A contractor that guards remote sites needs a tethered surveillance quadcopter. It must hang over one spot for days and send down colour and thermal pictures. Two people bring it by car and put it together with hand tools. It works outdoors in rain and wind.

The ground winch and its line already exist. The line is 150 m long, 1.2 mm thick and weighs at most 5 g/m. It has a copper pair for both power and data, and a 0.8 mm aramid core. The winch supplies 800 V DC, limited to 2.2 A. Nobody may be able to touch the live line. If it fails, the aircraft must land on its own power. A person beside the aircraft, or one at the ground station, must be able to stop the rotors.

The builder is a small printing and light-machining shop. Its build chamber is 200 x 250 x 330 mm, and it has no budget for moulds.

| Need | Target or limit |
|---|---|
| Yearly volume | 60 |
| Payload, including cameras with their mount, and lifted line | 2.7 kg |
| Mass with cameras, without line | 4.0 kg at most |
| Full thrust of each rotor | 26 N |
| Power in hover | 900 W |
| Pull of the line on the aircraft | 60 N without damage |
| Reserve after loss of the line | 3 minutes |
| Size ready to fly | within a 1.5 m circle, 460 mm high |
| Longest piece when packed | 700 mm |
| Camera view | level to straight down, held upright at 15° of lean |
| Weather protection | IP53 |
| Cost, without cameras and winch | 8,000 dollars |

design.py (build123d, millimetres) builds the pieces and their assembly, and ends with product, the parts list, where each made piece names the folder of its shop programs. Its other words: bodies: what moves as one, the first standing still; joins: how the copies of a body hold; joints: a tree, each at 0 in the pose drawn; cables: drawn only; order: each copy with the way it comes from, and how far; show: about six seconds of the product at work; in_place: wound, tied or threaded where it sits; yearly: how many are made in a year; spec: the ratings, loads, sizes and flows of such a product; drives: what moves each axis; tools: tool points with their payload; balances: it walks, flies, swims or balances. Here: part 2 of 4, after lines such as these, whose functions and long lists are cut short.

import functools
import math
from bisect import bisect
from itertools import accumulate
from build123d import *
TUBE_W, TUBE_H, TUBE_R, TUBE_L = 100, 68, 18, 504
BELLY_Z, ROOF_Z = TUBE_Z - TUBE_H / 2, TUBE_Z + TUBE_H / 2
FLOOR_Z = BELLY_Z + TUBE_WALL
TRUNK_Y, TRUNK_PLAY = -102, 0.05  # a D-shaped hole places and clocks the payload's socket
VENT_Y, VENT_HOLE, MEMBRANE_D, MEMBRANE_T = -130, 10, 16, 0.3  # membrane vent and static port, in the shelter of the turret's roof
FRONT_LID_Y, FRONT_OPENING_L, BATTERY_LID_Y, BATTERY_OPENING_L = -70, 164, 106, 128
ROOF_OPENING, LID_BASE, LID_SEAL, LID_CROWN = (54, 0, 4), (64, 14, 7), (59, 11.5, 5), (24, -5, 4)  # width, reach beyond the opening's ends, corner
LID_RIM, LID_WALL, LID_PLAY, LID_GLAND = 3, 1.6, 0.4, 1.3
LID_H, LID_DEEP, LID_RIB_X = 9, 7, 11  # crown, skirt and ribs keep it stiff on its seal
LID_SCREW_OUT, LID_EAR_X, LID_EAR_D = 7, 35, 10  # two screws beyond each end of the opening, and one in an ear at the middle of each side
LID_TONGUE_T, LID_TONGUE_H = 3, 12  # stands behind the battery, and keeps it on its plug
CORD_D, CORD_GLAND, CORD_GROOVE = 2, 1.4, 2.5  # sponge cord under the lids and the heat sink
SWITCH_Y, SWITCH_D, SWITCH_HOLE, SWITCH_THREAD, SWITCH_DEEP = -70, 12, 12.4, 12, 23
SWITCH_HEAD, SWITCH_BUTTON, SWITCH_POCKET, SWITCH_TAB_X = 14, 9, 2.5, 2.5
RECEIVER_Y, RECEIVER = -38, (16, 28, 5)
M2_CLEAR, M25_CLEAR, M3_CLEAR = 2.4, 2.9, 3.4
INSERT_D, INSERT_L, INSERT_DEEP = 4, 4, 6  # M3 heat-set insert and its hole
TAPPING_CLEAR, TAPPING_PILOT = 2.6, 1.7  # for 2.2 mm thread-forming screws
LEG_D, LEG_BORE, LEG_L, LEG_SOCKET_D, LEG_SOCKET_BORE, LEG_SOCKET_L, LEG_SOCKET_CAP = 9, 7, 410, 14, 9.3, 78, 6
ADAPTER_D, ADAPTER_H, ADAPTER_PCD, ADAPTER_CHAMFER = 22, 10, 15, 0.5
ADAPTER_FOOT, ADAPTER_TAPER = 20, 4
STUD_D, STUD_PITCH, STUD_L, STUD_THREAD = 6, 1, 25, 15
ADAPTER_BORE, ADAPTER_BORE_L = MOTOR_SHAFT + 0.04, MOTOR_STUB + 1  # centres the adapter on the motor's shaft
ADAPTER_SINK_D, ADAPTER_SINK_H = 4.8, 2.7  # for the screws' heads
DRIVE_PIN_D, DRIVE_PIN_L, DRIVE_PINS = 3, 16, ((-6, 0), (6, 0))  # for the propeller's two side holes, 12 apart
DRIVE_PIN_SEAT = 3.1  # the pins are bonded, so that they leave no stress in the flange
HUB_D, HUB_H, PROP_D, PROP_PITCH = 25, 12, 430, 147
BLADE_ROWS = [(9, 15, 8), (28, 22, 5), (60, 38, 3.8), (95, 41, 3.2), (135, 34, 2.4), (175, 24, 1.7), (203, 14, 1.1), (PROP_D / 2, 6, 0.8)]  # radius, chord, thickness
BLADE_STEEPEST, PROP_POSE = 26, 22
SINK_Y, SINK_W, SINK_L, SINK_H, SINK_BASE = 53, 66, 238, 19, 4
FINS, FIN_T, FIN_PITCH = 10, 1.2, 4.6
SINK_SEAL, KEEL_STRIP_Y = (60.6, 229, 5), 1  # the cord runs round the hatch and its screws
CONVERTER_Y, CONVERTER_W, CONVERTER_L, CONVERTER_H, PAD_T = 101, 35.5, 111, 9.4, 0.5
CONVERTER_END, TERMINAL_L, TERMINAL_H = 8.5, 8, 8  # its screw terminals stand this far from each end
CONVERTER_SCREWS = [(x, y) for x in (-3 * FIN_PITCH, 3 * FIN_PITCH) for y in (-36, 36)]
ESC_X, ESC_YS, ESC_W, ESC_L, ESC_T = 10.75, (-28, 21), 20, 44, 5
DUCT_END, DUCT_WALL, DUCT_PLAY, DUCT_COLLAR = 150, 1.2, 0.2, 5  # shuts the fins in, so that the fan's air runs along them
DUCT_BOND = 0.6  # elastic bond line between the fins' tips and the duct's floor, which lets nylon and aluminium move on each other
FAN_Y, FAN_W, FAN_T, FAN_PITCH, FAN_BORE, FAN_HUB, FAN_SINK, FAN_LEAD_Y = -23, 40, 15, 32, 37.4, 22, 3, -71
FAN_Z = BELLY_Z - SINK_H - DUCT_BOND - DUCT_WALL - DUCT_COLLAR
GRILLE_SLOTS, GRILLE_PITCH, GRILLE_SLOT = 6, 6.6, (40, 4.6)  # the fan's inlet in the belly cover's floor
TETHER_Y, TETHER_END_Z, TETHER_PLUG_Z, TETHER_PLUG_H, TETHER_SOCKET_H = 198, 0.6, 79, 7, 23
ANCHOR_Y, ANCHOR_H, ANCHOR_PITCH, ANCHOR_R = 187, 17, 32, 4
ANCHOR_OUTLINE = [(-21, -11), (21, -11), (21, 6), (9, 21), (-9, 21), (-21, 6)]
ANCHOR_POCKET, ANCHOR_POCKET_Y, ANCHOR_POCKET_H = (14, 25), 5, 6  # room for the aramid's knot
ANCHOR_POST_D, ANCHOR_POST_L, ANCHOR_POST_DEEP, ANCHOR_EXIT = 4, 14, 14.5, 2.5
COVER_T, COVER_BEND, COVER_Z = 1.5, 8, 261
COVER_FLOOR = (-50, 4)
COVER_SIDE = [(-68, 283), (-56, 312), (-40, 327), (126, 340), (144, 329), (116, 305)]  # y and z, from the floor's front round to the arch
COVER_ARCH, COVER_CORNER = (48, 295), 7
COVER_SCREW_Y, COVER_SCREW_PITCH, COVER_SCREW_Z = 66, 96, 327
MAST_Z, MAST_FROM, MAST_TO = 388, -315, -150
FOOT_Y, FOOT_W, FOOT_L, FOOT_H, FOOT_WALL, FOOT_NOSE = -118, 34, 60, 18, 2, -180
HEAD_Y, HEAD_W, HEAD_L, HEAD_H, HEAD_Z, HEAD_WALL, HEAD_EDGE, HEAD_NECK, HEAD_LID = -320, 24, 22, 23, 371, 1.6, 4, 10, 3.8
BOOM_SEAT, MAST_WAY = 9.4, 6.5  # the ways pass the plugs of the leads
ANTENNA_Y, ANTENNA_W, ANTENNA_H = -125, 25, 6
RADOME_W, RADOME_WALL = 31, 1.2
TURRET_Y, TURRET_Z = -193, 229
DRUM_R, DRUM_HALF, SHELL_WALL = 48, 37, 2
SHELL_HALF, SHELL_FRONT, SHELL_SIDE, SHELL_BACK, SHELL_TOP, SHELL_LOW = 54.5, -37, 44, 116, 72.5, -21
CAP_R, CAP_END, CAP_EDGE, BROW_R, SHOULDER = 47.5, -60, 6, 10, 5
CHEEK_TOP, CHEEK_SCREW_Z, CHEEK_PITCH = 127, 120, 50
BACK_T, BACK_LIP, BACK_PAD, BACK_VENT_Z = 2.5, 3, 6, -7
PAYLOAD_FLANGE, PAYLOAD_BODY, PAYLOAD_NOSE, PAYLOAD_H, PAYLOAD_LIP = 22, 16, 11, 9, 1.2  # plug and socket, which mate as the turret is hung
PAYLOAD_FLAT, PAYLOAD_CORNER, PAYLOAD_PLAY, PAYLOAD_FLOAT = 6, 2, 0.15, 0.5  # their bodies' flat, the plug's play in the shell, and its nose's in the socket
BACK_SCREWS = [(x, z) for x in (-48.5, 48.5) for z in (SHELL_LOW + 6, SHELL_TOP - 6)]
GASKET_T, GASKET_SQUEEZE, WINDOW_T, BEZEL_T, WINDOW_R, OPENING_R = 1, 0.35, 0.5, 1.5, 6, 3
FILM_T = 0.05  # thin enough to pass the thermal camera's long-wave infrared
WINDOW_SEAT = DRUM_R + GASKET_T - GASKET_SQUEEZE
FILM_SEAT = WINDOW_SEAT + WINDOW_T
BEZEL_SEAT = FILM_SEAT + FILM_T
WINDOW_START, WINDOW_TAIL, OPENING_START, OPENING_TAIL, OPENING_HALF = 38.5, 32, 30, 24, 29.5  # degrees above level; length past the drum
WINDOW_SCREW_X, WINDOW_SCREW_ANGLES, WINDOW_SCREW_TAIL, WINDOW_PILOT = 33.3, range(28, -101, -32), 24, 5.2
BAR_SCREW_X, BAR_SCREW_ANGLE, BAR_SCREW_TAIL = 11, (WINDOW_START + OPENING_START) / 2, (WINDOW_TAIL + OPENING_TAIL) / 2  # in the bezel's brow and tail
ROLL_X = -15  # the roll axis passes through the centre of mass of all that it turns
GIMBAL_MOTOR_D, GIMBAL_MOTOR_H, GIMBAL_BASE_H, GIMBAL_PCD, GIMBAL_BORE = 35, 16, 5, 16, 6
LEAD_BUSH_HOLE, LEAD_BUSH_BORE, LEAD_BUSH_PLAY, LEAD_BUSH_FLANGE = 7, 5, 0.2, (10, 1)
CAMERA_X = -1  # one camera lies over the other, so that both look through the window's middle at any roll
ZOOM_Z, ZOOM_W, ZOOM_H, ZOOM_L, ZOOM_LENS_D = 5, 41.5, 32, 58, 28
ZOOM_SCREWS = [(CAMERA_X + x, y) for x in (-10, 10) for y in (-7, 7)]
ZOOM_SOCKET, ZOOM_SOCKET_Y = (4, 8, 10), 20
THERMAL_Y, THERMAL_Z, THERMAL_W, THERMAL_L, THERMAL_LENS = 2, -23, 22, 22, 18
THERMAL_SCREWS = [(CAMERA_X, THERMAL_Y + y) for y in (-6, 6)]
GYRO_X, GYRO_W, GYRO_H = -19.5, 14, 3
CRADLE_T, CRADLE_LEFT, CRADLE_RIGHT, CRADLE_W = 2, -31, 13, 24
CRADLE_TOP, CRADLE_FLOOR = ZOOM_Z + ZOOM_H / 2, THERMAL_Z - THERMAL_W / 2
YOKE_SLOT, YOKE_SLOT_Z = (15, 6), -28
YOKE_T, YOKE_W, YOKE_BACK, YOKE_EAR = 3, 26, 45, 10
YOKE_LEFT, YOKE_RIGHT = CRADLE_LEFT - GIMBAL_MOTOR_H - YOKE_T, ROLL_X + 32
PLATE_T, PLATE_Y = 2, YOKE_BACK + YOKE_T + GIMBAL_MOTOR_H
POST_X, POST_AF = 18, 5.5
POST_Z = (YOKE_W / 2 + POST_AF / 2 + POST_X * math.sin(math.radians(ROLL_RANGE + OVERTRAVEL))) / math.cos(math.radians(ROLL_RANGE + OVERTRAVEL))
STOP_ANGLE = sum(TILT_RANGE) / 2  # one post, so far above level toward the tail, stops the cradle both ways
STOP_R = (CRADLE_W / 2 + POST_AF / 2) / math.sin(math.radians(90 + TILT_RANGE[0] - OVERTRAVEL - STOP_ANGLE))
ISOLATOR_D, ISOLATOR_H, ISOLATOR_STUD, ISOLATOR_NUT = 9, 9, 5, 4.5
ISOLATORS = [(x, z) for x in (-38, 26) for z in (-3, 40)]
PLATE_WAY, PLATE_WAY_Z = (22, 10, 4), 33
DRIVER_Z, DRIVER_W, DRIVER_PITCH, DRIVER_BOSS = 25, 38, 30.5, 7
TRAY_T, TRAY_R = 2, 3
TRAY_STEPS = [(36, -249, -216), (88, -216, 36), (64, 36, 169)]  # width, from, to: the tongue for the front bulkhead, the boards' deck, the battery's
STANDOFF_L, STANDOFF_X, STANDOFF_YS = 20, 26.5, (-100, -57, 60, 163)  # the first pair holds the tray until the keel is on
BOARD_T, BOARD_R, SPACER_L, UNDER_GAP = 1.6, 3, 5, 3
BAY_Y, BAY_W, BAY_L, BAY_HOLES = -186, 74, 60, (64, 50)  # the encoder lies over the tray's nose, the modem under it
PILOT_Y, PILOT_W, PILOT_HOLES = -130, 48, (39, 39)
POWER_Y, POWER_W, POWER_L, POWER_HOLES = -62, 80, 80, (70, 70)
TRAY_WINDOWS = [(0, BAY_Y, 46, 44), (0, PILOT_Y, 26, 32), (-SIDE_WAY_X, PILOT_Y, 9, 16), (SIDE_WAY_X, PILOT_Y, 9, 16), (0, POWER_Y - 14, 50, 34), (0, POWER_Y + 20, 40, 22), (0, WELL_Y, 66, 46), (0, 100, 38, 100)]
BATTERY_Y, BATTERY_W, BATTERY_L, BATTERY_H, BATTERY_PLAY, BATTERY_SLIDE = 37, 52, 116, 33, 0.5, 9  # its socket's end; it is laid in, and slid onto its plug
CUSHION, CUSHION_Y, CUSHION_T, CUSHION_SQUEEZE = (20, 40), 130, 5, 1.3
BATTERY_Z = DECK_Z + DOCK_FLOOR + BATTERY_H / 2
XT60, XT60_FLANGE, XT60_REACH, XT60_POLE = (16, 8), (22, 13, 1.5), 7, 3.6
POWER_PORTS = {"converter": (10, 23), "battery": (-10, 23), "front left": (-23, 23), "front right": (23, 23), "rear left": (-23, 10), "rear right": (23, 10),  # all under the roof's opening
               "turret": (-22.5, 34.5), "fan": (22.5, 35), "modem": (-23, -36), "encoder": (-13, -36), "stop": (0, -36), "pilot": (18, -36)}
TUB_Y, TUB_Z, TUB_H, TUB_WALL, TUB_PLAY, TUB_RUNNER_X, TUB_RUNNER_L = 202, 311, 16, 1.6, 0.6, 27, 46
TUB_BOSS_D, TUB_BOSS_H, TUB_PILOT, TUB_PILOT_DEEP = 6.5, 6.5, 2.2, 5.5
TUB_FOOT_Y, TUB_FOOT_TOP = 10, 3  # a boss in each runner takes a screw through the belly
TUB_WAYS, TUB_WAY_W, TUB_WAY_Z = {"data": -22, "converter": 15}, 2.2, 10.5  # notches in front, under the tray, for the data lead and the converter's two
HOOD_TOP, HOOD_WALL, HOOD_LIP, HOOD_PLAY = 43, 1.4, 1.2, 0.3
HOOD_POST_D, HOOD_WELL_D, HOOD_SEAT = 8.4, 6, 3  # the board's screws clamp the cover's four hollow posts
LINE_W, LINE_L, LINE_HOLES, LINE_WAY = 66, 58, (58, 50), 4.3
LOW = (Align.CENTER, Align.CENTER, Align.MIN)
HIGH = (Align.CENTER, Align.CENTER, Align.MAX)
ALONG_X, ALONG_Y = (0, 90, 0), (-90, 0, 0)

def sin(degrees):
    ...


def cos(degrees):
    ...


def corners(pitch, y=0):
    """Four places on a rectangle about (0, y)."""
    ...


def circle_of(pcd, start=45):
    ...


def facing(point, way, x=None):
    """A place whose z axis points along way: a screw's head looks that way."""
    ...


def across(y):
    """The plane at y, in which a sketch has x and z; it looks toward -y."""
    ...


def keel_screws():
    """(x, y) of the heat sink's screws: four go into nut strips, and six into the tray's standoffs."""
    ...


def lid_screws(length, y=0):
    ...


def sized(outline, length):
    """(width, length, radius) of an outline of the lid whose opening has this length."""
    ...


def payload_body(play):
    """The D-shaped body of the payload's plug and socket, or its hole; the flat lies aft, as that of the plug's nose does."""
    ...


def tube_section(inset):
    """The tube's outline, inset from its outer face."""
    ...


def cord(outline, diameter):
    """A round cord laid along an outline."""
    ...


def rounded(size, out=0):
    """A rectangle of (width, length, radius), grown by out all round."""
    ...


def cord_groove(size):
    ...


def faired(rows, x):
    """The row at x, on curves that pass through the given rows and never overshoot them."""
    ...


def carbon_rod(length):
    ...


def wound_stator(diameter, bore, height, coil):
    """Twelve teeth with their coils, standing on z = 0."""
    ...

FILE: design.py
def make_propeller_adapter():
    with BuildPart() as adapter:
        with Locations((0, 0, ADAPTER_H)):
            Cylinder(ADAPTER_D / 2, ADAPTER_H - ADAPTER_TAPER, align=HIGH)
        chamfer(adapter.edges().group_by(Axis.Z)[-1], ADAPTER_CHAMFER)
        Cone(ADAPTER_FOOT / 2, ADAPTER_D / 2, ADAPTER_TAPER, align=LOW)
        Cylinder(STUD_D / 2, ADAPTER_H + STUD_L, align=LOW)  # M6 at its end
        chamfer(adapter.edges().group_by(Axis.Z)[-1], STUD_PITCH)
        Cylinder(ADAPTER_BORE / 2, ADAPTER_BORE_L, align=LOW, mode=Mode.SUBTRACT)
        with Locations(*circle_of(ADAPTER_PCD)):
            Cylinder(M25_CLEAR / 2, ADAPTER_H, align=LOW, mode=Mode.SUBTRACT)
            with Locations((0, 0, ADAPTER_H)):
                Cylinder(ADAPTER_SINK_D / 2, ADAPTER_SINK_H, align=HIGH, mode=Mode.SUBTRACT)
        with Locations(*DRIVE_PINS):
            Cylinder(DRIVE_PIN_SEAT / 2, ADAPTER_H, align=LOW, mode=Mode.SUBTRACT)
    return adapter.part


def blade_section(radius, chord, thickness, hand):
    """A cambered section, set to the propeller's pitch; hand 1 turns anticlockwise from above."""
    angle = min(math.degrees(math.atan(PROP_PITCH / (2 * math.pi * radius))), BLADE_STEEPEST)
    points = []
    for k in range(12):
        u, v = chord / 2 * cos(30 * k), thickness / 2 * sin(30 * k) * (1 + 0.3 * cos(30 * k)) + 0.03 * chord * (sin(30 * k) ** 2 - 0.5)
        points.append(Vector(radius, hand * (u * cos(angle) - v * sin(angle)), HUB_H / 2 + u * sin(angle) + v * cos(angle)))
    return Face(Wire([Edge.make_spline(points, periodic=True, parameters=list(range(13)))]))


def propeller(hand):
    first, last = BLADE_ROWS[0][0], BLADE_ROWS[-1][0]
    with BuildPart() as blade:
        loft([blade_section(*faired(BLADE_ROWS, first + (last - first) * k / 13), hand) for k in range(14)])
    with BuildPart() as prop:
        Cylinder(HUB_D / 2, HUB_H, align=LOW)
        fillet(prop.edges().filter_by(GeomType.CIRCLE), 1.2)
        with PolarLocations(0, 2):
            add(blade.part)
        Cylinder(STUD_D / 2 + 0.05, HUB_H, align=LOW, mode=Mode.SUBTRACT)
        with Locations(*DRIVE_PINS):
            Cylinder(DRIVE_PIN_D / 2 + 0.1, HUB_H, align=LOW, mode=Mode.SUBTRACT)
    return prop.part


def make_anticlockwise_propeller():
    return propeller(1)


def make_clockwise_propeller():
    return propeller(-1)


# ---------------------------------------------------------------- keel

def sink_outline():
    """The profile as (x, z), with its flat face on z = 0."""
    points = [(SINK_W / 2, -SINK_BASE), (SINK_W / 2, 0), (-SINK_W / 2, 0), (-SINK_W / 2, -SINK_BASE)]
    for k in range(FINS):
        x = (k - (FINS - 1) / 2) * FIN_PITCH
        points += [(x - FIN_T / 2, -SINK_BASE), (x - FIN_T / 2, -SINK_H), (x + FIN_T / 2, -SINK_H), (x + FIN_T / 2, -SINK_BASE)]
    return points


def sink_holes():
    """Its plain holes, and those that are tapped for the converter."""
    return [(x, y - SINK_Y) for x, y in keel_screws()], [(x, y + CONVERTER_Y - SINK_Y) for x, y in CONVERTER_SCREWS]


def make_hatch_seal():
    return cord(Pos(0, 0, -CORD_GLAND / 2) * rounded(SINK_SEAL), CORD_D)


def make_heat_sink():
    """Closes the hatch. The converter and the four speed controllers lie on its flat face, and its fins are in the fan's air."""
    plain, threaded = sink_holes()
    with BuildPart() as sink:
        with BuildSketch(Plane.XZ):
            Polygon(*sink_outline(), align=None)
        extrude(amount=SINK_L / 2, both=True)
        extrude(cord_groove(SINK_SEAL), amount=-CORD_GLAND, mode=Mode.SUBTRACT)
        with Locations(*plain):
            Cylinder(M3_CLEAR / 2, SINK_BASE, align=HIGH, mode=Mode.SUBTRACT)
        with Locations(*threaded):
            Cylinder(3 / 2, SINK_BASE, align=HIGH, mode=Mode.SUBTRACT)  # M3
    return sink.part


def make_duct():
    """Bonded to the tips of the fins, shut in front and open behind; its rims set the bond line, and it has the heat sink's origin."""
    inner, front = (FINS - 1) * FIN_PITCH + FIN_T + 2 * DUCT_PLAY, -SINK_L / 2 - DUCT_PLAY
    length, depth, seat = DUCT_END - SINK_Y - front, SINK_H - SINK_BASE + DUCT_BOND, FAN_Z - BELLY_Z
    with BuildPart() as duct:
        with Locations((0, front + length, -SINK_BASE)):
            Box(inner + 2 * DUCT_WALL, length + DUCT_WALL, depth + DUCT_WALL, align=(Align.CENTER, Align.MAX, Align.MAX))
            Box(inner, length, depth, align=(Align.CENTER, Align.MAX, Align.MAX), mode=Mode.SUBTRACT)
        with BuildSketch(Plane.XY.offset(seat)):  # collar for the fan
            with Locations((0, FAN_Y - SINK_Y)):
                RectangleRounded(FAN_W + 2, FAN_W + 2, 4)
        extrude(amount=DUCT_COLLAR)
        with Locations((0, FAN_Y - SINK_Y, seat)):
            Cylinder(FAN_BORE / 2, DUCT_COLLAR + DUCT_WALL, align=LOW, mode=Mode.SUBTRACT)
            with GridLocations(FAN_PITCH, FAN_PITCH, 2, 2):
                Cylinder(INSERT_D / 2, DUCT_COLLAR, align=LOW, mode=Mode.SUBTRACT)
    return duct.part


def make_fan_frame():
    """Its outlet, with the three struts, lies on z = 0."""
    with BuildPart() as frame:
        with BuildSketch():
            RectangleRounded(FAN_W, FAN_W, 3.5)
            Circle(FAN_BORE / 2, mode=Mode.SUBTRACT)
        extrude(amount=FAN_T)
        Cylinder(FAN_HUB / 2, 2.5, align=LOW)
        with PolarLocations((FAN_HUB + FAN_BORE) / 4, 3, 90):
            Box((FAN_BORE - FAN_HUB) / 2 + 1, 2.5, 2.5, align=LOW)
        with GridLocations(FAN_PITCH, FAN_PITCH, 2, 2):
            Cylinder(M3_CLEAR / 2, FAN_T, align=LOW, mode=Mode.SUBTRACT)
            with Locations((0, 0, FAN_T)):
                Cylinder(3, FAN_SINK, align=HIGH, mode=Mode.SUBTRACT)
    return frame.part


def make_fan_rotor():
    low, high, tip = 2.9, FAN_T - 0.5, FAN_BORE / 2 - 0.6
    with BuildPart() as blade:
        with Locations((FAN_HUB / 2 - 1.5, 0, (low + high) / 2)):
            Box(FAN_BORE / 2, 13, 0.8, rotation=(50, 0, 0), align=(Align.MIN, Align.CENTER, Align.CENTER))
        Cylinder(tip, FAN_T, align=LOW, mode=Mode.INTERSECT)
    with BuildPart() as rotor:
        with Locations((0, 0, low)):
            Cylinder(FAN_HUB / 2, high - low, align=LOW)
        fillet(rotor.edges().group_by(Axis.Z)[-1], 0.6)
        with PolarLocations(0, 7):
            add(blade.part)
    return rotor.part


def make_thermal_pad():
    with BuildPart() as pad:
        with BuildSketch():
            RectangleRounded(CONVERTER_W, CONVERTER_L, 2)
            with Locations(*CONVERTER_SCREWS):
                Circle(M3_CLEAR / 2, mode=Mode.SUBTRACT)
        extrude(amount=PAD_T)
    return pad.part


def make_converter():
    with BuildPart() as converter:
        with BuildSketch():
            RectangleRounded(CONVERTER_W, CONVERTER_L, 2)
            with Locations(*CONVERTER_SCREWS):
                Circle(M3_CLEAR / 2, mode=Mode.SUBTRACT)
        extrude(amount=CONVERTER_H)
        with Locations((POWER_PORTS["converter"][0], CONVERTER_END - CONVERTER_L / 2, CONVERTER_H), (0, CONVERTER_L / 2 - CONVERTER_END, CONVERTER_H)):
            Box(14, TERMINAL_L, TERMINAL_H, align=LOW)  # shrouded terminals: the output in front, the line behind
    return converter.part


def anchor_outline():
    with BuildSketch() as outline:
        Polygon(*ANCHOR_OUTLINE, align=None)
        fillet(outline.vertices(), ANCHOR_R)
    return outline.sketch


def anchor_pocket():
    with BuildSketch() as pocket:
        with Locations((0, ANCHOR_POCKET_Y)):
            RectangleRounded(*ANCHOR_POCKET, ANCHOR_R)
    return pocket.sketch


def make_tether_anchor():
    """Takes the tether's pull, and keeps the live line off all metal that a hand can touch."""
    with BuildPart() as anchor:
        extrude(anchor_outline(), amount=-ANCHOR_H)
        extrude(anchor_pocket(), amount=-ANCHOR_POCKET_H, mode=Mode.SUBTRACT)
        with GridLocations(ANCHOR_PITCH, 0, 2, 1):
            Cylinder(M3_CLEAR / 2, ANCHOR_H, align=HIGH, mode=Mode.SUBTRACT)
        Cylinder(ANCHOR_POST_D / 2, ANCHOR_POST_DEEP, align=HIGH, mode=Mode.SUBTRACT)  # the fuselage shuts the post in
        with Locations((0, TETHER_Y - ANCHOR_Y, -ANCHOR_H)):
            Cylinder(ANCHOR_EXIT / 2, ANCHOR_H, align=LOW, mode=Mode.SUBTRACT)
            Cone(ANCHOR_EXIT, 0, ANCHOR_EXIT, align=LOW, mode=Mode.SUBTRACT)  # bell mouth
    return anchor.part


def make_tether_socket():
    with BuildPart() as socket:
        with BuildSketch(Plane.XY.offset(TETHER_PLUG_H)):
            RectangleRounded(9, 6, 1)
        extrude(amount=TETHER_SOCKET_H)
        with Locations((0, 0, TETHER_PLUG_H)):
            Box(6, 3.5, 10, align=LOW, mode=Mode.SUBTRACT)
    return socket.part


def make_tether_plug():
    with BuildPart() as plug:
        with BuildSketch():
            RectangleRounded(7, 4.5, 1)
        extrude(amount=TETHER_PLUG_H)
        Box(6, 3.5, TETHER_PLUG_H + 9, align=LOW)
    return plug.part


def cover_side():
    """A cheek of the belly cover as (y, z), from the top of its bend."""
    top = COVER_Z + COVER_BEND + COVER_T
    front, rear = (COVER_FLOOR[0], top + 2), (COVER_FLOOR[1], top + 2)
    with BuildSketch() as side:
        with BuildLine():
            Polyline(rear, (rear[0], top), (front[0], top), front, *COVER_SIDE)
            ThreePointArc(COVER_SIDE[-1], COVER_ARCH, rear)
        make_face()
        fillet([v for v in side.vertices() if any(math.dist((v.X, v.Y), p) < 0.01 for p in COVER_SIDE[:-1])], COVER_CORNER)
        with Locations(*[(COVER_SCREW_Y + s * COVER_SCREW_PITCH / 2, COVER_SCREW_Z) for s in (-1, 1)]):
            Circle(M3_CLEAR / 2, mode=Mode.SUBTRACT)
    return side.sketch


def make_belly_cover():
    outer = COVER_BEND + COVER_T
    with BuildPart() as cover:
        with BuildSketch(across(COVER_FLOOR[1])):
            with Locations((0, COVER_Z + 2 * outer)):
                RectangleRounded(TUBE_W + 2 * COVER_T, 4 * outer, outer)
                RectangleRounded(TUBE_W, 4 * outer - 2 * COVER_T, COVER_BEND, mode=Mode.SUBTRACT)
            with Locations((0, COVER_Z + outer)):
                Rectangle(2 * TUBE_W, TUBE_H, align=(Align.CENTER, Align.MIN), mode=Mode.SUBTRACT)
        extrude(amount=COVER_FLOOR[1] - COVER_FLOOR[0])
        with BuildSketch(Plane.XY.offset(COVER_Z)):
            with Locations((0, FAN_Y)), GridLocations(GRILLE_PITCH, 0, GRILLE_SLOTS, 1):
                SlotOverall(*GRILLE_SLOT, rotation=90)
        extrude(amount=COVER_T, mode=Mode.SUBTRACT)
        for x in (TUBE_W / 2, -TUBE_W / 2 - COVER_T):
            extrude(Plane.YZ.offset(x) * cover_side(), amount=COVER_T, dir=(1, 0, 0))
    return cover.part


# ---------------------------------------------------------------- lids and mast

def lid_hollow(length):
    inside = rounded(sized(ROOF_OPENING, length), -LID_PLAY - LID_WALL)
    with BuildPart() as hollow:
        extrude(Pos(0, 0, -LID_DEEP) * inside, amount=LID_DEEP + LID_RIM - 1)
        loft([Pos(0, 0, LID_RIM - 1) * inside, Pos(0, 0, LID_H - LID_WALL) * rounded(sized(LID_CROWN, length), -1)])
    return hollow.part


def lid(length):
    """What both lids share; the origin is on the roof, in the middle of the opening."""
    opening = sized(ROOF_OPENING, length)
    with BuildPart() as ears:  # they lie on the tube's shoulders
        with BuildSketch(Plane.XY.offset(LID_RIM)):
            SlotCenterToCenter(2 * LID_EAR_X, LID_EAR_D)
        extrude(amount=-2 * LID_RIM)
        extrude(Pos(0, 0, -TUBE_H / 2) * (Plane.XZ * tube_section(0)), amount=LID_EAR_D, both=True, mode=Mode.SUBTRACT)
    with BuildPart() as body:
        extrude(rounded(sized(LID_BASE, length)), amount=LID_RIM)
        chamfer(body.edges().group_by(Axis.Z)[-1], 1)
        add(ears.part)
        loft([Pos(0, 0, LID_RIM) * rounded(opening, 2), Pos(0, 0, LID_H) * rounded(sized(LID_CROWN, length))])
        extrude(rounded(opening, -LID_PLAY), amount=-LID_DEEP)  # skirt
        chamfer(body.edges().group_by(Axis.Z)[0], 0.6)
    with BuildPart() as cells:
        add(lid_hollow(length))
        with Locations((-LID_RIB_X, 0), (LID_RIB_X, 0)):
            Box(LID_WALL, length, 2 * LID_H, mode=Mode.SUBTRACT)
    with BuildPart() as shell:
        add(body.part)
        add(cells.part, mode=Mode.SUBTRACT)
        extrude(cord_groove(sized(LID_SEAL, length)), amount=LID_GLAND, mode=Mode.SUBTRACT)
        with Locations(*lid_screws(length)):
            Cylinder(M3_CLEAR / 2, 2 * LID_RIM, mode=Mode.SUBTRACT)
    return shell.part


def lid_cord(length):
    return cord(Pos(0, 0, LID_GLAND / 2) * rounded(sized(LID_SEAL, length)), CORD_D)


def make_lid_seal():
    return lid_cord(BATTERY_OPENING_L)


def make_front_lid_seal():
    return lid_cord(FRONT_OPENING_L)


def cushion_seat():
    return BATTERY_Z + BATTERY_H / 2 + CUSHION_T - CUSHION_SQUEEZE


def make_battery_lid():
    """It shuts only when the battery is home on its plug."""
    behind, low = BATTERY_Y + BATTERY_L + BATTERY_PLAY - BATTERY_LID_Y, -LID_DEEP - LID_TONGUE_H
    with BuildPart() as battery_lid:
        add(lid(BATTERY_OPENING_L))
        with Locations((0, CUSHION_Y - BATTERY_LID_Y, cushion_seat() - ROOF_Z)):  # seat of the cushion, between the ribs
            Box(2 * LID_RIB_X, CUSHION[1] + 2, LID_WALL, align=LOW)
        with BuildSketch(Plane.YZ):  # tongue, with a lead-in
            Polygon((behind, low + 4), (behind + 1.5, low), (behind + LID_TONGUE_T, low), (behind + 2 * LID_TONGUE_T, -LID_DEEP), (behind + 2 * LID_TONGUE_T, 0), (behind, 0), align=None)
        extrude(amount=LID_RIB_X, both=True)
    return battery_lid.part


def make_front_lid():
    """It carries the stop switch, and the mast's foot: the socket of the compass boom and the seat of the satellite antenna."""
    axis, foot_y, boom_y = MAST_Z - ROOF_Z, FOOT_Y - FRONT_LID_Y, MAST_TO - FRONT_LID_Y
    with BuildPart() as foot:
        with BuildSketch(Plane.XY.offset(LID_RIM - 1)):
            with Locations((0, foot_y)):
                RectangleRounded(FOOT_W, FOOT_L, 5)
        extrude(amount=FOOT_H - LID_RIM + 1)
        chamfer(foot.edges().group_by(Axis.Z)[-1], 1)
        with BuildSketch(across(foot_y - FOOT_L / 2 + 2 * FOOT_WALL)):
            with Locations((0, axis)):
                Circle(LEG_SOCKET_D / 2 - 0.5)
                Rectangle(6, axis - LID_RIM + 1, align=(Align.CENTER, Align.MAX))
        extrude(amount=FOOT_Y - FOOT_L / 2 + 2 * FOOT_WALL - FOOT_NOSE)
        add(lid_hollow(FRONT_OPENING_L), mode=Mode.SUBTRACT)
    with BuildPart() as front_lid:
        add(lid(FRONT_OPENING_L))
        add(foot.part)
        with Locations((0, foot_y, FOOT_H - FOOT_WALL)):
            Box(FOOT_W - 3 * FOOT_WALL, FOOT_L - 4 * FOOT_WALL, FOOT_H - FOOT_WALL - LID_H, align=HIGH, mode=Mode.SUBTRACT)
            Box(2 * LID_RIB_X - LID_WALL - 1, FOOT_L - 4 * FOOT_WALL, FOOT_H - FOOT_WALL, align=HIGH, mode=Mode.SUBTRACT)
        with Locations(facing((0, boom_y, axis), (0, -1, 0))):
            Cylinder(BOOM_SEAT / 2, MAST_TO - FOOT_NOSE, align=LOW, mode=Mode.SUBTRACT)
        with Locations(facing((0, boom_y, axis - 2.3), (0, 1, 0))):  # ways for the leads
            Cylinder(MAST_WAY / 2, MAST_TO - FOOT_Y + FOOT_L / 2 + 8, align=LOW, mode=Mode.SUBTRACT)
        with Locations((0, ANTENNA_Y - FRONT_LID_Y, FOOT_H)):
            Cylinder(MAST_WAY / 2, FOOT_WALL, align=HIGH, mode=Mode.SUBTRACT)
        with Locations((0, SWITCH_Y - FRONT_LID_Y, LID_H)):
            Cylinder(SWITCH_HOLE / 2, LID_WALL, align=HIGH, mode=Mode.SUBTRACT)
    return front_lid.part


def make_switch_body():
    with BuildPart() as body:
        Cylinder(SWITCH_HEAD / 2, 1.5, align=LOW)
        chamfer(body.edges().group_by(Axis.Z)[-1], 0.8)
        Cylinder(SWITCH_D / 2, SWITCH_THREAD, align=HIGH)
        Cylinder(SWITCH_D / 2 - 1, SWITCH_DEEP - 5, align=HIGH)
        with Locations((-SWITCH_TAB_X, 0), (SWITCH_TAB_X, 0)):
            Box(0.5, 2.2, SWITCH_DEEP, align=HIGH)
        Cylinder(SWITCH_BUTTON / 2 + 0.1, 2 * SWITCH_POCKET, mode=Mode.SUBTRACT)
        Cylinder(SWITCH_BUTTON / 2 + 0.7, SWITCH_POCKET, align=HIGH, mode=Mode.SUBTRACT)
    return body.part


def make_switch_button():
    with BuildPart() as button:
        with Locations((0, 0, -1)):
            Cylinder(SWITCH_BUTTON / 2, 2.8, align=LOW)
        fillet(button.edges().group_by(Axis.Z)[-1], 0.25)
        Cylinder(SWITCH_BUTTON / 2 + 0.6, 1, align=HIGH)  # collar, captive in the body
        Cylinder(SWITCH_BUTTON / 4, SWITCH_POCKET, align=HIGH)  # stem
    return button.part


def make_stop_receiver():
    with BuildPart() as receiver:
        Box(*RECEIVER, align=HIGH)
    return receiver.part


def make_mast_boom():
    return carbon_rod(MAST_TO - MAST_FROM)


def make_compass_head():
    axis = MAST_Z - HEAD_Z
    with BuildPart() as head:
        Box(HEAD_W, HEAD_L, HEAD_H, align=LOW)
        chamfer(head.edges().filter_by(Axis.Y).group_by(Axis.Z)[-1], HEAD_EDGE)
        fillet(head.faces().sort_by(Axis.Y)[0].edges().filter_by(lambda e: e.center().Z > 1), 2)
        with Locations(facing((0, HEAD_L / 2 - 4, axis), (0, 1, 0))):
            Cylinder(LEG_SOCKET_D / 2 - 0.75, HEAD_NECK + 4, align=LOW)
        Box(HEAD_W - 2 * HEAD_WALL, HEAD_L - 2 * HEAD_WALL, axis - LEG_SOCKET_D / 2, align=LOW, mode=Mode.SUBTRACT)
        with Locations((0, HEAD_WALL - HEAD_L / 2, 0)):
            Box(HEAD_W - 3 * HEAD_EDGE, MAST_FROM - HEAD_Y + HEAD_L / 2 - 2 * HEAD_WALL, axis + 3, align=(Align.CENTER, Align.MIN, Align.MIN), mode=Mode.SUBTRACT)
        with Locations(facing((0, MAST_FROM - HEAD_Y, axis), (0, 1, 0))):
            Cylinder(BOOM_SEAT / 2, HEAD_L, align=LOW, mode=Mode.SUBTRACT)
            Cylinder(MAST_WAY / 2, 2 * HEAD_WALL, align=HIGH, mode=Mode.SUBTRACT)
    return head.part

def make_compass_lid():
    with BuildPart() as compass_lid:
        Box(HEAD_W, HEAD_L, HEAD_LID, align=HIGH)
        chamfer(compass_lid.edges().group_by(Axis.Z)[0], HEAD_EDGE - 1)
        Box(HEAD_W - 2 * HEAD_WALL - 0.6, HEAD_L - 2 * HEAD_WALL - 0.6, 1.5, align=LOW)
    return compass_lid.part


def make_compass():
    with BuildPart() as compass:
        Box(16, 14, 1, align=LOW)
        Box(4, 4, 2, align=LOW)
    return compass.part


def make_satellite_antenna():
    with BuildPart() as antenna:
        Box(ANTENNA_W + 2, ANTENNA_W + 2, 2, align=LOW)  # receiver
        with BuildSketch():
            RectangleRounded(ANTENNA_W, ANTENNA_W, 3)  # ceramic patch
        extrude(amount=ANTENNA_H)
    return antenna.part


def make_radome():
    """Bonded over the satellite antenna, to keep it dry."""
    inside = ANTENNA_H + 0.4
    with BuildPart() as radome:
        extrude(rounded((RADOME_W, RADOME_W, 2)), amount=inside + RADOME_WALL)
        fillet(radome.edges().group_by(Axis.Z)[-1], 1.5)
        extrude(rounded((RADOME_W, RADOME_W, 2), -RADOME_WALL), amount=inside, mode=Mode.SUBTRACT)
    return radome.part


# ---------------------------------------------------------------- turret housing

def heel_angle(inset=0):
    """Degrees below level, from the nose, at which the drum runs out into the flat underside."""
    low = SHELL_LOW + inset
    return 180 + math.degrees(math.atan2(low, SHELL_BACK) - math.acos((DRUM_R - inset) / math.hypot(SHELL_BACK, low)))


def on_drum(radius, above):
    """(y, z) on the drum, so many degrees above level from the nose."""
    return -radius * cos(above), radius * sin(above)


def shell_profile(x, inset, middle):
    """The housing's outline at x: round the drum in the middle, a rectangle at the sides."""
    radius, low, top = DRUM_R - inset, SHELL_LOW + inset, SHELL_TOP - inset
    front = (SHELL_FRONT if middle else SHELL_SIDE) + inset
    brow = math.sqrt(radius ** 2 - (SHELL_FRONT + inset) ** 2)
    heel = on_drum(radius, -heel_angle(inset)) if middle else (front, low)
    a, b, c, d, e = [Vector(x, *p) for p in ((SHELL_BACK, top), (front, top), (front, brow), heel, (SHELL_BACK, low))]
    chin = Edge.make_three_point_arc(c, (x, -radius, 0), d) if middle else Edge.make_line(c, d)
    return Face(Wire([Edge.make_line(a, b), Edge.make_line(b, c), chin, Edge.make_line(d, e), Edge.make_line(e, a)]))


def shell_body(inset):
    """The housing's outer body, or with an inset the room in it."""
    middle, side = DRUM_HALF - 0.9 * inset, SHELL_HALF - inset
    with BuildPart() as cap:
        with Locations((CAP_END + inset, 0, 0)):
            Cylinder(CAP_R - inset, -CAP_END - OPENING_HALF, rotation=ALONG_X, align=LOW)
        fillet(cap.edges().group_by(Axis.X)[0], CAP_EDGE - inset)
    with BuildPart() as body:
        extrude(shell_profile(-middle, inset, True), amount=2 * middle, dir=(1, 0, 0))
        for s in (-1, 1):
            loft([shell_profile(s * middle, inset, True), shell_profile(s * side, inset, False)], ruled=True)
        fillet([e for e in body.edges().filter_by(Axis.Z) if abs(e.center().Y - SHELL_FRONT - inset) < 0.01], BROW_R - inset)
        chamfer([e for e in body.edges().group_by(Axis.Z)[-1] if e.center().Y < SHELL_SIDE], SHOULDER - inset / 2)
        add(cap.part)  # houses the tilt motor
    return body.part


def on_underside(radius, tail):
    """(y, z) on the flat underside, tail behind the place where it leaves the drum."""
    heel = heel_angle()
    y, z = on_drum(radius, -heel)
    return y + tail * sin(heel), z - tail * cos(heel)


def band(half, inner, outer, start, tail, corner=0):
    """A strip with round corners between two radii; it follows the drum from start degrees above level, then the underside for tail."""
    middle = (inner + outer) / 2
    tips = [Vector(x, *p) for x in (-half, half) for p in (on_drum(middle, start), on_underside(middle, tail))]
    with BuildPart() as strip:
        with BuildSketch(Plane.YZ):
            with BuildLine():
                for radius in (inner, outer):
                    ThreePointArc(on_drum(radius, start), on_drum(radius, -45), on_underside(radius, 0))
                Line(on_drum(inner, start), on_drum(outer, start))
                Polyline(on_underside(inner, 0), on_underside(inner, tail), on_underside(outer, tail), on_underside(outer, 0))
            make_face()
        extrude(amount=half, both=True)
        if corner:
            fillet([e for e in strip.edges() if any((e.center() - tip).length < 0.01 for tip in tips)], corner)
    return strip.part


def window_seats():
    """The screws of one half of the bezel, as x, degrees above level, and length past the drum: six in its side, and one each in its brow and its tail."""
    side = [(WINDOW_SCREW_X, above, 0) for above in WINDOW_SCREW_ANGLES] + [(WINDOW_SCREW_X, -heel_angle(), WINDOW_SCREW_TAIL)]
    return side + [(BAR_SCREW_X, BAR_SCREW_ANGLE, 0), (BAR_SCREW_X, -heel_angle(), BAR_SCREW_TAIL)]


def window_screws(radius):
    return [facing((s * x, *(on_underside(radius, tail) if tail else on_drum(radius, above))), (0, *on_drum(1, above))) for s in (-1, 1) for x, above, tail in window_seats()]


def cheek_screws():
    return [(SHELL_SIDE + SHELL_BACK + s * CHEEK_PITCH) / 2 for s in (-1, 1)]


def make_turret_shell():
    with BuildPart() as shell:
        add(shell_body(0))
        add(shell_body(SHELL_WALL), mode=Mode.SUBTRACT)
        with BuildSketch(Plane.YZ.offset(TUBE_W / 2), Plane.YZ.offset(-SHELL_HALF)) as cheek:  # cheeks beside the fuselage
            with Locations((SHELL_SIDE, SHELL_TOP - SHOULDER)):
                Rectangle(SHELL_BACK - SHELL_SIDE, CHEEK_TOP - SHELL_TOP + SHOULDER, align=Align.MIN)
            fillet(cheek.vertices().group_by(Axis.Y)[-1], 6)
            with Locations(*[(y, CHEEK_SCREW_Z) for y in cheek_screws()]):
                Circle(M3_CLEAR / 2, mode=Mode.SUBTRACT)
        extrude(amount=SHELL_HALF - TUBE_W / 2)
        with Locations(*[facing((x, SHELL_BACK, z), (0, 1, 0)) for x, z in BACK_SCREWS]):
            Box(9, 9, INSERT_DEEP + 3, align=HIGH)
            Cylinder(INSERT_D / 2, INSERT_DEEP, align=HIGH, mode=Mode.SUBTRACT)
        with Locations(*window_screws(DRUM_R - 1)):  # the pilots are blind, and let no water by
            Cylinder(2.9, WINDOW_PILOT + 0.3, align=HIGH)
        with Locations(*window_screws(DRUM_R + 1)):
            Cylinder(TAPPING_PILOT / 2, WINDOW_PILOT + 1, align=HIGH, mode=Mode.SUBTRACT)
        add(band(OPENING_HALF, DRUM_R - 3, DRUM_R + 1, OPENING_START, OPENING_TAIL, OPENING_R), mode=Mode.SUBTRACT)
        extrude(Pos(0, TRUNK_Y - TURRET_Y, SHELL_TOP) * payload_body(PAYLOAD_PLAY), amount=-SHELL_WALL, mode=Mode.SUBTRACT)
    return shell.part


def payload_nose(play):
    """The plug's keyed nose, or the socket's mouth."""
    with BuildSketch() as nose:
        Circle(PAYLOAD_NOSE / 2 + play)
        with Locations((0, PAYLOAD_NOSE / 2 - 1 + play)):
            Rectangle(PAYLOAD_NOSE, 2, align=(Align.CENTER, Align.MIN), mode=Mode.SUBTRACT)
    return nose.sketch


def make_payload_socket():
    """Its origin, and the plug's, is on the fuselage's belly."""
    with BuildPart() as socket:
        Cylinder(PAYLOAD_FLANGE / 2, PAYLOAD_LIP, align=HIGH)
        extrude(payload_body(0), amount=PAYLOAD_H)
        extrude(Pos(0, 0, -PAYLOAD_LIP) * payload_nose(PAYLOAD_FLOAT), amount=PAYLOAD_H - 1, mode=Mode.SUBTRACT)
        chamfer(socket.faces().sort_by(Axis.Z)[0].inner_wires()[0].edges(), PAYLOAD_FLOAT)
    return socket.part


def make_payload_plug():
    roof = TURRET_Z + SHELL_TOP - BELLY_Z
    with BuildPart() as plug:
        with Locations((0, 0, roof)):
            Cylinder(PAYLOAD_FLANGE / 2, -roof - PAYLOAD_LIP, align=LOW)
        extrude(Pos(0, 0, roof) * payload_body(0), amount=-SHELL_WALL)
        extrude(Pos(0, 0, -PAYLOAD_LIP) * payload_nose(0), amount=PAYLOAD_H - 2)
        chamfer(plug.edges().group_by(Axis.Z)[-1], 0.8)
    return plug.part


def back_outline(lip=False):
    """The back as (x, z), or its locating lip, which passes round the shell's screw bosses."""
    inset = SHELL_WALL + 0.4 if lip else 0
    with BuildSketch() as outline:
        with Locations((0, (SHELL_TOP + SHELL_LOW) / 2)):
            Rectangle(2 * (SHELL_HALF - inset), SHELL_TOP - SHELL_LOW - 2 * inset)
        if lip:
            with Locations(*BACK_SCREWS):
                Rectangle(10, 10, mode=Mode.SUBTRACT)
    return outline.sketch


def back_rim(play):
    """Where the back's gasket lies: outside the lip, and round the pads on which the screws clamp."""
    with BuildSketch() as rim:
        add(back_outline())
        add(back_outline(lip=True), mode=Mode.SUBTRACT)
        with Locations(*BACK_SCREWS):
            Circle(BACK_PAD / 2 + play, mode=Mode.SUBTRACT)
    return rim.sketch


def make_back_gasket():
    with BuildPart() as gasket:
        extrude(back_rim(0.2), amount=GASKET_T)
    return gasket.part


def make_turret_back():
    """Closes the shell, and carries the gimbal and its driver."""
    with BuildPart() as back:
        with BuildSketch(across(SHELL_BACK + BACK_T)):
            add(back_outline())
            with Locations(*BACK_SCREWS):
                Circle(M3_CLEAR / 2, mode=Mode.SUBTRACT)
            with Locations((0, BACK_VENT_Z)):
                Circle(VENT_HOLE / 2, mode=Mode.SUBTRACT)
        extrude(amount=BACK_T)
        chamfer(back.faces().sort_by(Axis.Y)[-1].outer_wire().edges(), 0.8)
        extrude(across(SHELL_BACK) * back_rim(0), amount=GASKET_SQUEEZE - GASKET_T, mode=Mode.SUBTRACT)
        with BuildSketch(across(SHELL_BACK)):
            add(back_outline(lip=True))
            offset(amount=-2, kind=Kind.INTERSECTION, mode=Mode.SUBTRACT)
        extrude(amount=BACK_LIP)
        with Locations(*[facing((x, PLATE_Y + PLATE_T + ISOLATOR_H, z), (0, 1, 0)) for x, z in ISOLATORS]):
            Cone(ISOLATOR_D / 2, ISOLATOR_D / 2 + 2, SHELL_BACK - PLATE_Y - PLATE_T - ISOLATOR_H, align=LOW)
            Cylinder(INSERT_D / 2, INSERT_DEEP, align=LOW, mode=Mode.SUBTRACT)
        with Locations(*[facing((x, SHELL_BACK - DRIVER_BOSS, z), (0, 1, 0)) for x, z in corners((DRIVER_PITCH, DRIVER_PITCH), DRIVER_Z)]):
            Cylinder(INSERT_D, DRIVER_BOSS, align=LOW)
            Cylinder(INSERT_D / 2, INSERT_DEEP, align=LOW, mode=Mode.SUBTRACT)
    return back.part


def glazing(inner, thickness, opening):
    with BuildPart() as sheet:
        add(band(DRUM_HALF + 1, inner, inner + thickness, WINDOW_START + 1, WINDOW_TAIL + 1))
        add(band(DRUM_HALF, inner - 1, inner + thickness + 1, WINDOW_START, WINDOW_TAIL, WINDOW_R), mode=Mode.INTERSECT)
        if opening:
            add(band(OPENING_HALF, inner - 1, inner + thickness + 1, OPENING_START, OPENING_TAIL, OPENING_R), mode=Mode.SUBTRACT)
        with Locations(*window_screws(inner)):
            Cylinder(TAPPING_CLEAR / 2, 6, mode=Mode.SUBTRACT)
    return sheet.part


def make_window_gasket():
    return glazing(WINDOW_SEAT - GASKET_T, GASKET_T, True)


def make_window():
    """Clear, UV-stabilised polypropylene, formed to the drum. It is open wherever the cameras look, and carries the film."""
    return glazing(WINDOW_SEAT, WINDOW_T, True)


def make_window_film():
    """Clear, UV-stabilised, biaxially oriented polypropylene, drawn taut over the window. Both cameras sweep the same band of it, so it passes light and long-wave infrared alike."""
    return glazing(FILM_SEAT, FILM_T, False)


def make_window_bezel():
    """Formed hot to the radius at which it sits, so its screws don't bend it."""
    return glazing(BEZEL_SEAT, BEZEL_T, True)


# ---------------------------------------------------------------- gimbal

def make_gimbal_motor_base():
    """Base of a 2804 gimbal motor, with its encoder inside and the post for its two bearings."""
    with BuildPart() as base:
        Cylinder(GIMBAL_MOTOR_D / 2, GIMBAL_BASE_H, align=LOW)
        chamfer(base.edges().group_by(Axis.Z)[0], 0.6)
        Cylinder(7, GIMBAL_MOTOR_H - 4.2, align=LOW)
        Cylinder(GIMBAL_BORE / 2 + 1.03, GIMBAL_MOTOR_H, align=LOW, mode=Mode.SUBTRACT)
        with Locations(*circle_of(GIMBAL_PCD, 0)):
            Cylinder(2.5 / 2, 4.2, align=LOW, mode=Mode.SUBTRACT)
    return base.part


def make_gimbal_motor_stator():
    return wound_stator(28, 14, 4, 1)


def make_gimbal_motor_bell():
    with BuildPart() as bell:
        with Locations((0, 0, GIMBAL_MOTOR_H)):
            Cylinder(GIMBAL_MOTOR_D / 2, GIMBAL_MOTOR_H - GIMBAL_BASE_H - 0.5, align=HIGH)
            chamfer(bell.edges().group_by(Axis.Z)[-1], 0.6)
        Cylinder(14.3, GIMBAL_MOTOR_H - 4, align=LOW, mode=Mode.SUBTRACT)
        with Locations((0, 0, GIMBAL_MOTOR_H)):
            Cylinder(GIMBAL_BORE / 2 + 1, GIMBAL_MOTOR_H - 1, align=HIGH)  # hollow shaft
            Cylinder(GIMBAL_BORE / 2, GIMBAL_MOTOR_H, align=HIGH, mode=Mode.SUBTRACT)
            with Locations(*circle_of(GIMBAL_PCD, 0)):
                Cylinder(2.5 / 2, 4, align=HIGH, mode=Mode.SUBTRACT)
    return bell.part


def motor_face():
    """Holes for either end of a gimbal motor."""
    with BuildSketch() as holes:
        Circle(LEAD_BUSH_HOLE / 2)
        with Locations(*circle_of(GIMBAL_PCD, 0)):
            Circle(M25_CLEAR / 2)
    return holes.sketch


def sheet_bush(sheet):
    """Keeps the leads off the sheet's edge where they leave a motor's hollow shaft."""
    flange_d, flange_t = LEAD_BUSH_FLANGE
    with BuildPart() as bush:
        Cylinder(flange_d / 2, flange_t, align=LOW)
        Cylinder(LEAD_BUSH_HOLE / 2 - LEAD_BUSH_PLAY, sheet - LEAD_BUSH_PLAY, align=HIGH)
        Cylinder(LEAD_BUSH_BORE / 2, 2 * sheet, mode=Mode.SUBTRACT)
        fillet(bush.edges().group_by(Axis.Z)[-1].sort_by(SortBy.RADIUS)[0], 0.8 * flange_t)
    return bush.part


def make_lead_bush():
    """For the gimbal plate and the cradle."""
    return sheet_bush(PLATE_T)


def make_yoke_bush():
    return sheet_bush(YOKE_T)


def gimbal_plate_outline():
    (left, low), (right, high) = ISOLATORS[0], ISOLATORS[-1]
    with BuildSketch() as outline:
        Polygon((left - 6, high + 6), (left - 6, low - 6), (ROLL_X - 12, low - 11), (ROLL_X + 12, low - 11), (right + 6, low - 6), (right + 6, high + 6), align=None)
        fillet(outline.vertices(), 5)
        with Locations((ROLL_X, PLATE_WAY_Z)):  # way for the roll motor's lead
            RectangleRounded(*PLATE_WAY, mode=Mode.SUBTRACT)
        with Locations(*ISOLATORS, (ROLL_X - POST_X, POST_Z), (ROLL_X + POST_X, POST_Z)):
            Circle(M3_CLEAR / 2, mode=Mode.SUBTRACT)
        with Locations((ROLL_X, 0)):
            add(motor_face(), mode=Mode.SUBTRACT)
    return outline.sketch


def make_gimbal_plate():
    with BuildPart() as plate:
        extrude(gimbal_plate_outline(), amount=PLATE_T, dir=(0, 0, 1))
    return plate.part


def bent_strip(left, right, rise, width, thickness):
    """A strip bent to a U, whose web lies on z = 0."""
    with BuildPart() as strip:
        with BuildSketch(Plane.XZ):
            with Locations(((left + right) / 2, rise)):
                RectangleRounded(right - left, 2 * rise, 2 * thickness)
                RectangleRounded(right - left - 2 * thickness, 2 * (rise - thickness), thickness, mode=Mode.SUBTRACT)
                Rectangle(right - left, rise, align=(Align.CENTER, Align.MIN), mode=Mode.SUBTRACT)
        extrude(amount=width / 2, both=True)
    return strip.part


def tilt_stop_at():
    """(y, z) of the post on the yoke that stops the cradle."""
    return STOP_R * cos(STOP_ANGLE), STOP_R * sin(STOP_ANGLE)


def make_yoke():
    """An L: its web is on the roll motor, and its arm, round the x axis, holds the tilt motor. The cradle runs in that motor's two bearings alone."""
    back, (aft, up) = YOKE_BACK + YOKE_T, tilt_stop_at()
    with BuildPart() as yoke:
        with Locations((0, 0, -back)):
            add(bent_strip(YOKE_LEFT, YOKE_RIGHT + 2 * YOKE_T, back, YOKE_W, YOKE_T))
        split(bisect_by=Plane.YZ.offset(YOKE_RIGHT), keep=Keep.BOTTOM)
        fillet(yoke.edges().filter_by(Axis.Z).group_by(Axis.X)[-1], 2)
        with BuildSketch(Plane.YZ.offset(YOKE_LEFT)):
            Circle(YOKE_W / 2)
            with Locations((up / 2, -aft)):  # ear for the tilt stop
                SlotCenterToCenter(up, YOKE_EAR)
        extrude(amount=YOKE_T)
        extrude(Pos(ROLL_X, 0, -YOKE_BACK) * motor_face(), amount=-YOKE_T, mode=Mode.SUBTRACT)
        with BuildSketch(Plane.YZ.offset(YOKE_LEFT)):
            add(motor_face())
            with Locations((up, -aft)):
                Circle(M3_CLEAR / 2)
            with Locations((0, YOKE_SLOT_Z)):  # way for the cameras' lead
                SlotOverall(*YOKE_SLOT, rotation=90)
        extrude(amount=YOKE_T, mode=Mode.SUBTRACT)
    return yoke.part


def make_cradle():
    """A U whose web is on the tilt motor; the zoom camera hangs from one side, and the thermal camera stands on the other. Its x points down in the turret."""
    with BuildPart() as cradle:
        add(bent_strip(-CRADLE_TOP - CRADLE_T, CRADLE_T - CRADLE_FLOOR, CRADLE_RIGHT - CRADLE_LEFT, CRADLE_W, CRADLE_T))
        fillet(cradle.edges().filter_by(Axis.X).group_by(Axis.Z)[-1], 3)
        extrude(motor_face(), amount=CRADLE_T, mode=Mode.SUBTRACT)
        for face, screws in ((-CRADLE_TOP - CRADLE_T, ZOOM_SCREWS), (-CRADLE_FLOOR, THERMAL_SCREWS)):
            with BuildSketch(Plane.YZ.offset(face)):
                with Locations(*[(y, x - CRADLE_LEFT) for x, y in screws]):
                    Circle(M2_CLEAR / 2)
            extrude(amount=CRADLE_T, mode=Mode.SUBTRACT)
    return cradle.part


def ring(bore, outside, height):
    with BuildPart() as part:
        Cylinder(outside / 2, height, align=LOW)
        Cylinder(bore / 2, height, align=LOW, mode=Mode.SUBTRACT)
    return part.part


def make_zoom_camera():
    with BuildPart() as camera:
        with Locations((CAMERA_X, 4, ZOOM_Z)):
            Box(ZOOM_W, ZOOM_L - 8, ZOOM_H)
        chamfer(camera.edges().filter_by(Axis.Z), 3)
        with Locations(facing((CAMERA_X, -ZOOM_L / 2, ZOOM_Z), (0, 1, 0))):
            Cylinder(ZOOM_LENS_D / 2, 8, align=LOW)
            Cone(ZOOM_LENS_D / 2 - 3, ZOOM_LENS_D / 2 - 5, 2.5, align=LOW, mode=Mode.SUBTRACT)
        with Locations((CAMERA_X - ZOOM_W / 2, ZOOM_SOCKET_Y, 0)):  # sockets for its own lead, the thermal camera's and the gyro's
            Box(*ZOOM_SOCKET, align=(Align.MAX, Align.CENTER, Align.CENTER))
        with Locations(*[(x, y, CRADLE_TOP) for x, y in ZOOM_SCREWS]):
            Cylinder(2 / 2, 4, align=HIGH, mode=Mode.SUBTRACT)
    return camera.part


def make_thermal_camera():
    with BuildPart() as camera:
        with Locations((CAMERA_X, THERMAL_Y, THERMAL_Z)):
            Box(THERMAL_W, THERMAL_L, THERMAL_W)
        fillet(camera.edges().filter_by(Axis.Y), 2)
        with Locations(facing((CAMERA_X, THERMAL_Y - THERMAL_L / 2 - THERMAL_LENS, THERMAL_Z), (0, 1, 0))):
            Cylinder(THERMAL_W / 2 - 1, THERMAL_LENS, align=LOW)
            Cone(THERMAL_W / 2 - 2.5, THERMAL_W / 2 - 4, 1.5, align=LOW, mode=Mode.SUBTRACT)
        with Locations(*[(x, y, CRADLE_FLOOR) for x, y in THERMAL_SCREWS]):
            Cylinder(2 / 2, 4, align=LOW, mode=Mode.SUBTRACT)
    return camera.part


def make_gyro():
    with BuildPart() as gyro:
        Box(GYRO_W, GYRO_W, GYRO_H - 1, align=LOW)
        Box(4, 4, GYRO_H, align=LOW)
    return gyro.part


def make_isolator():
    with BuildPart() as isolator:
        Cylinder(ISOLATOR_D / 2, ISOLATOR_H, align=LOW)
        Cylinder(3 / 2, ISOLATOR_STUD, align=HIGH)
        with Locations((0, 0, ISOLATOR_H)):
            Cylinder(3 / 2, ISOLATOR_NUT, align=HIGH, mode=Mode.SUBTRACT)
    return isolator.part


# ---------------------------------------------------------------- tray and boards

def tray_holes():
    return [(s * STANDOFF_X, y) for y in STANDOFF_YS for s in (-1, 1)] + corners(BAY_HOLES, BAY_Y) + corners(PILOT_HOLES, PILOT_Y) + corners(POWER_HOLES, POWER_Y)


def tray_outline():
    with BuildSketch() as outline:
        for width, start, end in TRAY_STEPS:
            with Locations((0, (start + end) / 2)):
                Rectangle(width, end - start)
        fillet(outline.vertices(), TRAY_R)
        for x, y, width, length in TRAY_WINDOWS:
            with Locations((x, y)):
                RectangleRounded(width, length, TRAY_R, mode=Mode.SUBTRACT)
    return outline.sketch


def make_tray():
    with BuildPart() as tray:
        extrude(tray_outline(), amount=TRAY_T)
        with Locations(*tray_holes()):
            Cylinder(M3_CLEAR / 2, TRAY_T, align=LOW, mode=Mode.SUBTRACT)
    return tray.part


def board(width, length, holes, parts=()):
    """A circuit board with four M3 holes; parts are (x, y, width, length, height) on a bought module."""
    with BuildPart() as card:
        with BuildSketch():
            RectangleRounded(width, length, BOARD_R)
            with Locations(*corners(holes)):
                Circle(3.2 / 2, mode=Mode.SUBTRACT)
        extrude(amount=BOARD_T)
        for x, y, *size in parts:
            with Locations((x, y, BOARD_T)):
                Box(*size, align=LOW)
    return card.part


def make_tether_board():
    with BuildPart() as card:
        add(board(LINE_W, LINE_L, LINE_HOLES))
        with Locations((0, TETHER_Y - TUB_Y)):  # the tether comes up through it
            Cylinder(LINE_WAY / 2, BOARD_T, align=LOW, mode=Mode.SUBTRACT)
    return card.part


def tub_outline(out=0):
    """The inside of the tub, grown by out."""
    return rounded((LINE_W + 2 * TUB_PLAY, LINE_L + 2 * TUB_PLAY, BOARD_R), out)


def make_tub():
    """Its origin is on its underside; two runners stand on the fuselage's floor, and its far end overhangs the rear spigot."""
    with BuildPart() as tub:
        extrude(tub_outline(TUB_WALL), amount=TUB_H)
        extrude(Pos(0, 0, TUB_WALL) * tub_outline(), amount=TUB_H, mode=Mode.SUBTRACT)
        with Locations(*[(s * TUB_RUNNER_X, -LINE_L / 2, 0) for s in (-1, 1)]):
            Box(4, TUB_RUNNER_L, TUB_Z - FLOOR_Z, align=(Align.CENTER, Align.MIN, Align.MAX))
        with Locations(*corners(LINE_HOLES), (0, TETHER_Y - TUB_Y)):
            Cylinder(TUB_BOSS_D / 2, TUB_BOSS_H, align=LOW)
        with Locations(*[(x, y, TUB_BOSS_H) for x, y in corners(LINE_HOLES)]):
            Cylinder(TUB_PILOT / 2, TUB_PILOT_DEEP, align=HIGH, mode=Mode.SUBTRACT)
        with Locations((0, TETHER_Y - TUB_Y)):
            Cylinder(LINE_WAY / 2 - 0.4, TUB_BOSS_H, align=LOW, mode=Mode.SUBTRACT)
        with Locations(*[(s * TUB_RUNNER_X, TUB_FOOT_Y, FLOOR_Z - TUB_Z) for s in (-1, 1)]):
            Cylinder(INSERT_D, TUB_Z - FLOOR_Z + TUB_FOOT_TOP, align=LOW)
            Cylinder(INSERT_D / 2, INSERT_DEEP, align=LOW, mode=Mode.SUBTRACT)
        with Locations(*[(x, -LINE_L / 2, TUB_WAY_Z - TUB_WAY_W / 2) for x in (TUB_WAYS["data"], -TUB_WAYS["converter"], TUB_WAYS["converter"])]):
            Box(TUB_WAY_W, 2 * TUB_WALL, TUB_H, align=(Align.CENTER, Align.MAX, Align.MIN), mode=Mode.SUBTRACT)
    return tub.part


def make_tub_cover():
    """A hood over the tether board and its plugs, with the tub's origin. Its lip shuts the tub's notches down to the leads."""
    rim, lip, seat = TUB_H + HOOD_PLAY, TUB_WAY_Z + TUB_WAY_W / 2, TUB_BOSS_H + BOARD_T
    with BuildPart() as cover:
        extrude(Pos(0, 0, rim) * tub_outline(TUB_WALL), amount=HOOD_TOP - rim)
        chamfer(cover.edges().group_by(Axis.Z)[-1], 0.5)
        extrude(Pos(0, 0, lip) * tub_outline(-HOOD_PLAY), amount=rim - lip)
        chamfer(cover.edges().group_by(Axis.Z)[0], 0.4)
        extrude(tub_outline(-HOOD_PLAY - HOOD_LIP), amount=HOOD_TOP - HOOD_WALL, mode=Mode.SUBTRACT)
        extrude(Pos(0, 0, rim + HOOD_WALL) * tub_outline(TUB_WALL - HOOD_WALL), amount=HOOD_TOP - rim - 2 * HOOD_WALL, mode=Mode.SUBTRACT)
        with Locations(*[(x, y, seat) for x, y in corners(LINE_HOLES)]):
            Cylinder(HOOD_POST_D / 2, HOOD_TOP - seat, align=LOW)
            Cylinder(M3_CLEAR / 2, HOOD_SEAT, align=LOW, mode=Mode.SUBTRACT)
            with Locations((0, 0, HOOD_SEAT)):
                Cylinder(HOOD_WELL_D / 2, HOOD_TOP, align=LOW, mode=Mode.SUBTRACT)
    return cover.part


def make_power_board():
    return board(POWER_W, POWER_L, POWER_HOLES)


def make_flight_controller():
    return board(PILOT_W, PILOT_W, PILOT_HOLES)


def make_line_modem():
    return board(BAY_W, BAY_L, BAY_HOLES, [(0, -4, 14, 14, 1.5), (20, -2, 12, 14, 6), (-19, -4, 13, 10, 4), (0, -20, 16, 8, 1.2), (20, 24, 8, 6, 5), (-20, 24, 12, 6, 5), (23, -24, 8, 6, 5)])


def make_video_encoder():
    return board(BAY_W, BAY_L, BAY_HOLES, [(-6, -2, 26, 24, 6), (18, -2, 10, 10, 1.5), (18, 24, 14, 5, 5), (-18, 24, 8, 5, 5), (-6, 24, 8, 5, 5), (18, -24, 12, 5, 5)])


def make_gimbal_driver():
    return board(DRIVER_W, DRIVER_W, (DRIVER_PITCH, DRIVER_PITCH), [(0, 0, 10, 10, 1.5), (-12, 0, 6, 6, 1), (12, 0, 6, 6, 1), (0, 15, 14, 5, 4), (0, -15, 18, 5, 4)])


def make_speed_controller():
    with BuildPart() as controller:
        with BuildSketch():
            RectangleRounded(ESC_W, ESC_L, 2)
        extrude(amount=ESC_T)  # heat spreader and board
        with Locations((0, -9, ESC_T)):
            with GridLocations(5, 6, 2, 3):
                Box(4, 5, 1, align=LOW)  # six transistors
        with Locations((0, 8, ESC_T + 3.5)):
            Cylinder(4, 16, rotation=ALONG_X)  # capacitor
    return controller.part


def make_battery():
    """Its origin is the middle of the end that holds its socket."""
    with BuildPart() as battery:
        with BuildSketch(Plane.XZ):
            RectangleRounded(BATTERY_W, BATTERY_H, 3)
        extrude(amount=-BATTERY_L)
        with BuildSketch(Plane.XZ):
            RectangleRounded(*XT60, 1.5)
        extrude(amount=-XT60_REACH - 0.5, mode=Mode.SUBTRACT)
        with Locations((0, 30, BATTERY_H / 2)):  # grip: a finger and a thumb pinch its bar
            with GridLocations(0, 20, 1, 2):
                Box(18, 14, 4, align=HIGH, mode=Mode.SUBTRACT)
    return battery.part


def make_battery_plug():
    with BuildPart() as plug:
        with BuildSketch(across(XT60_REACH)):
            RectangleRounded(*XT60, 1.5)
        extrude(amount=2 * XT60_REACH)
        with BuildSketch(Plane.XZ):
            RectangleRounded(*XT60_FLANGE[:2], 2)
        extrude(amount=XT60_FLANGE[2])
    return plug.part
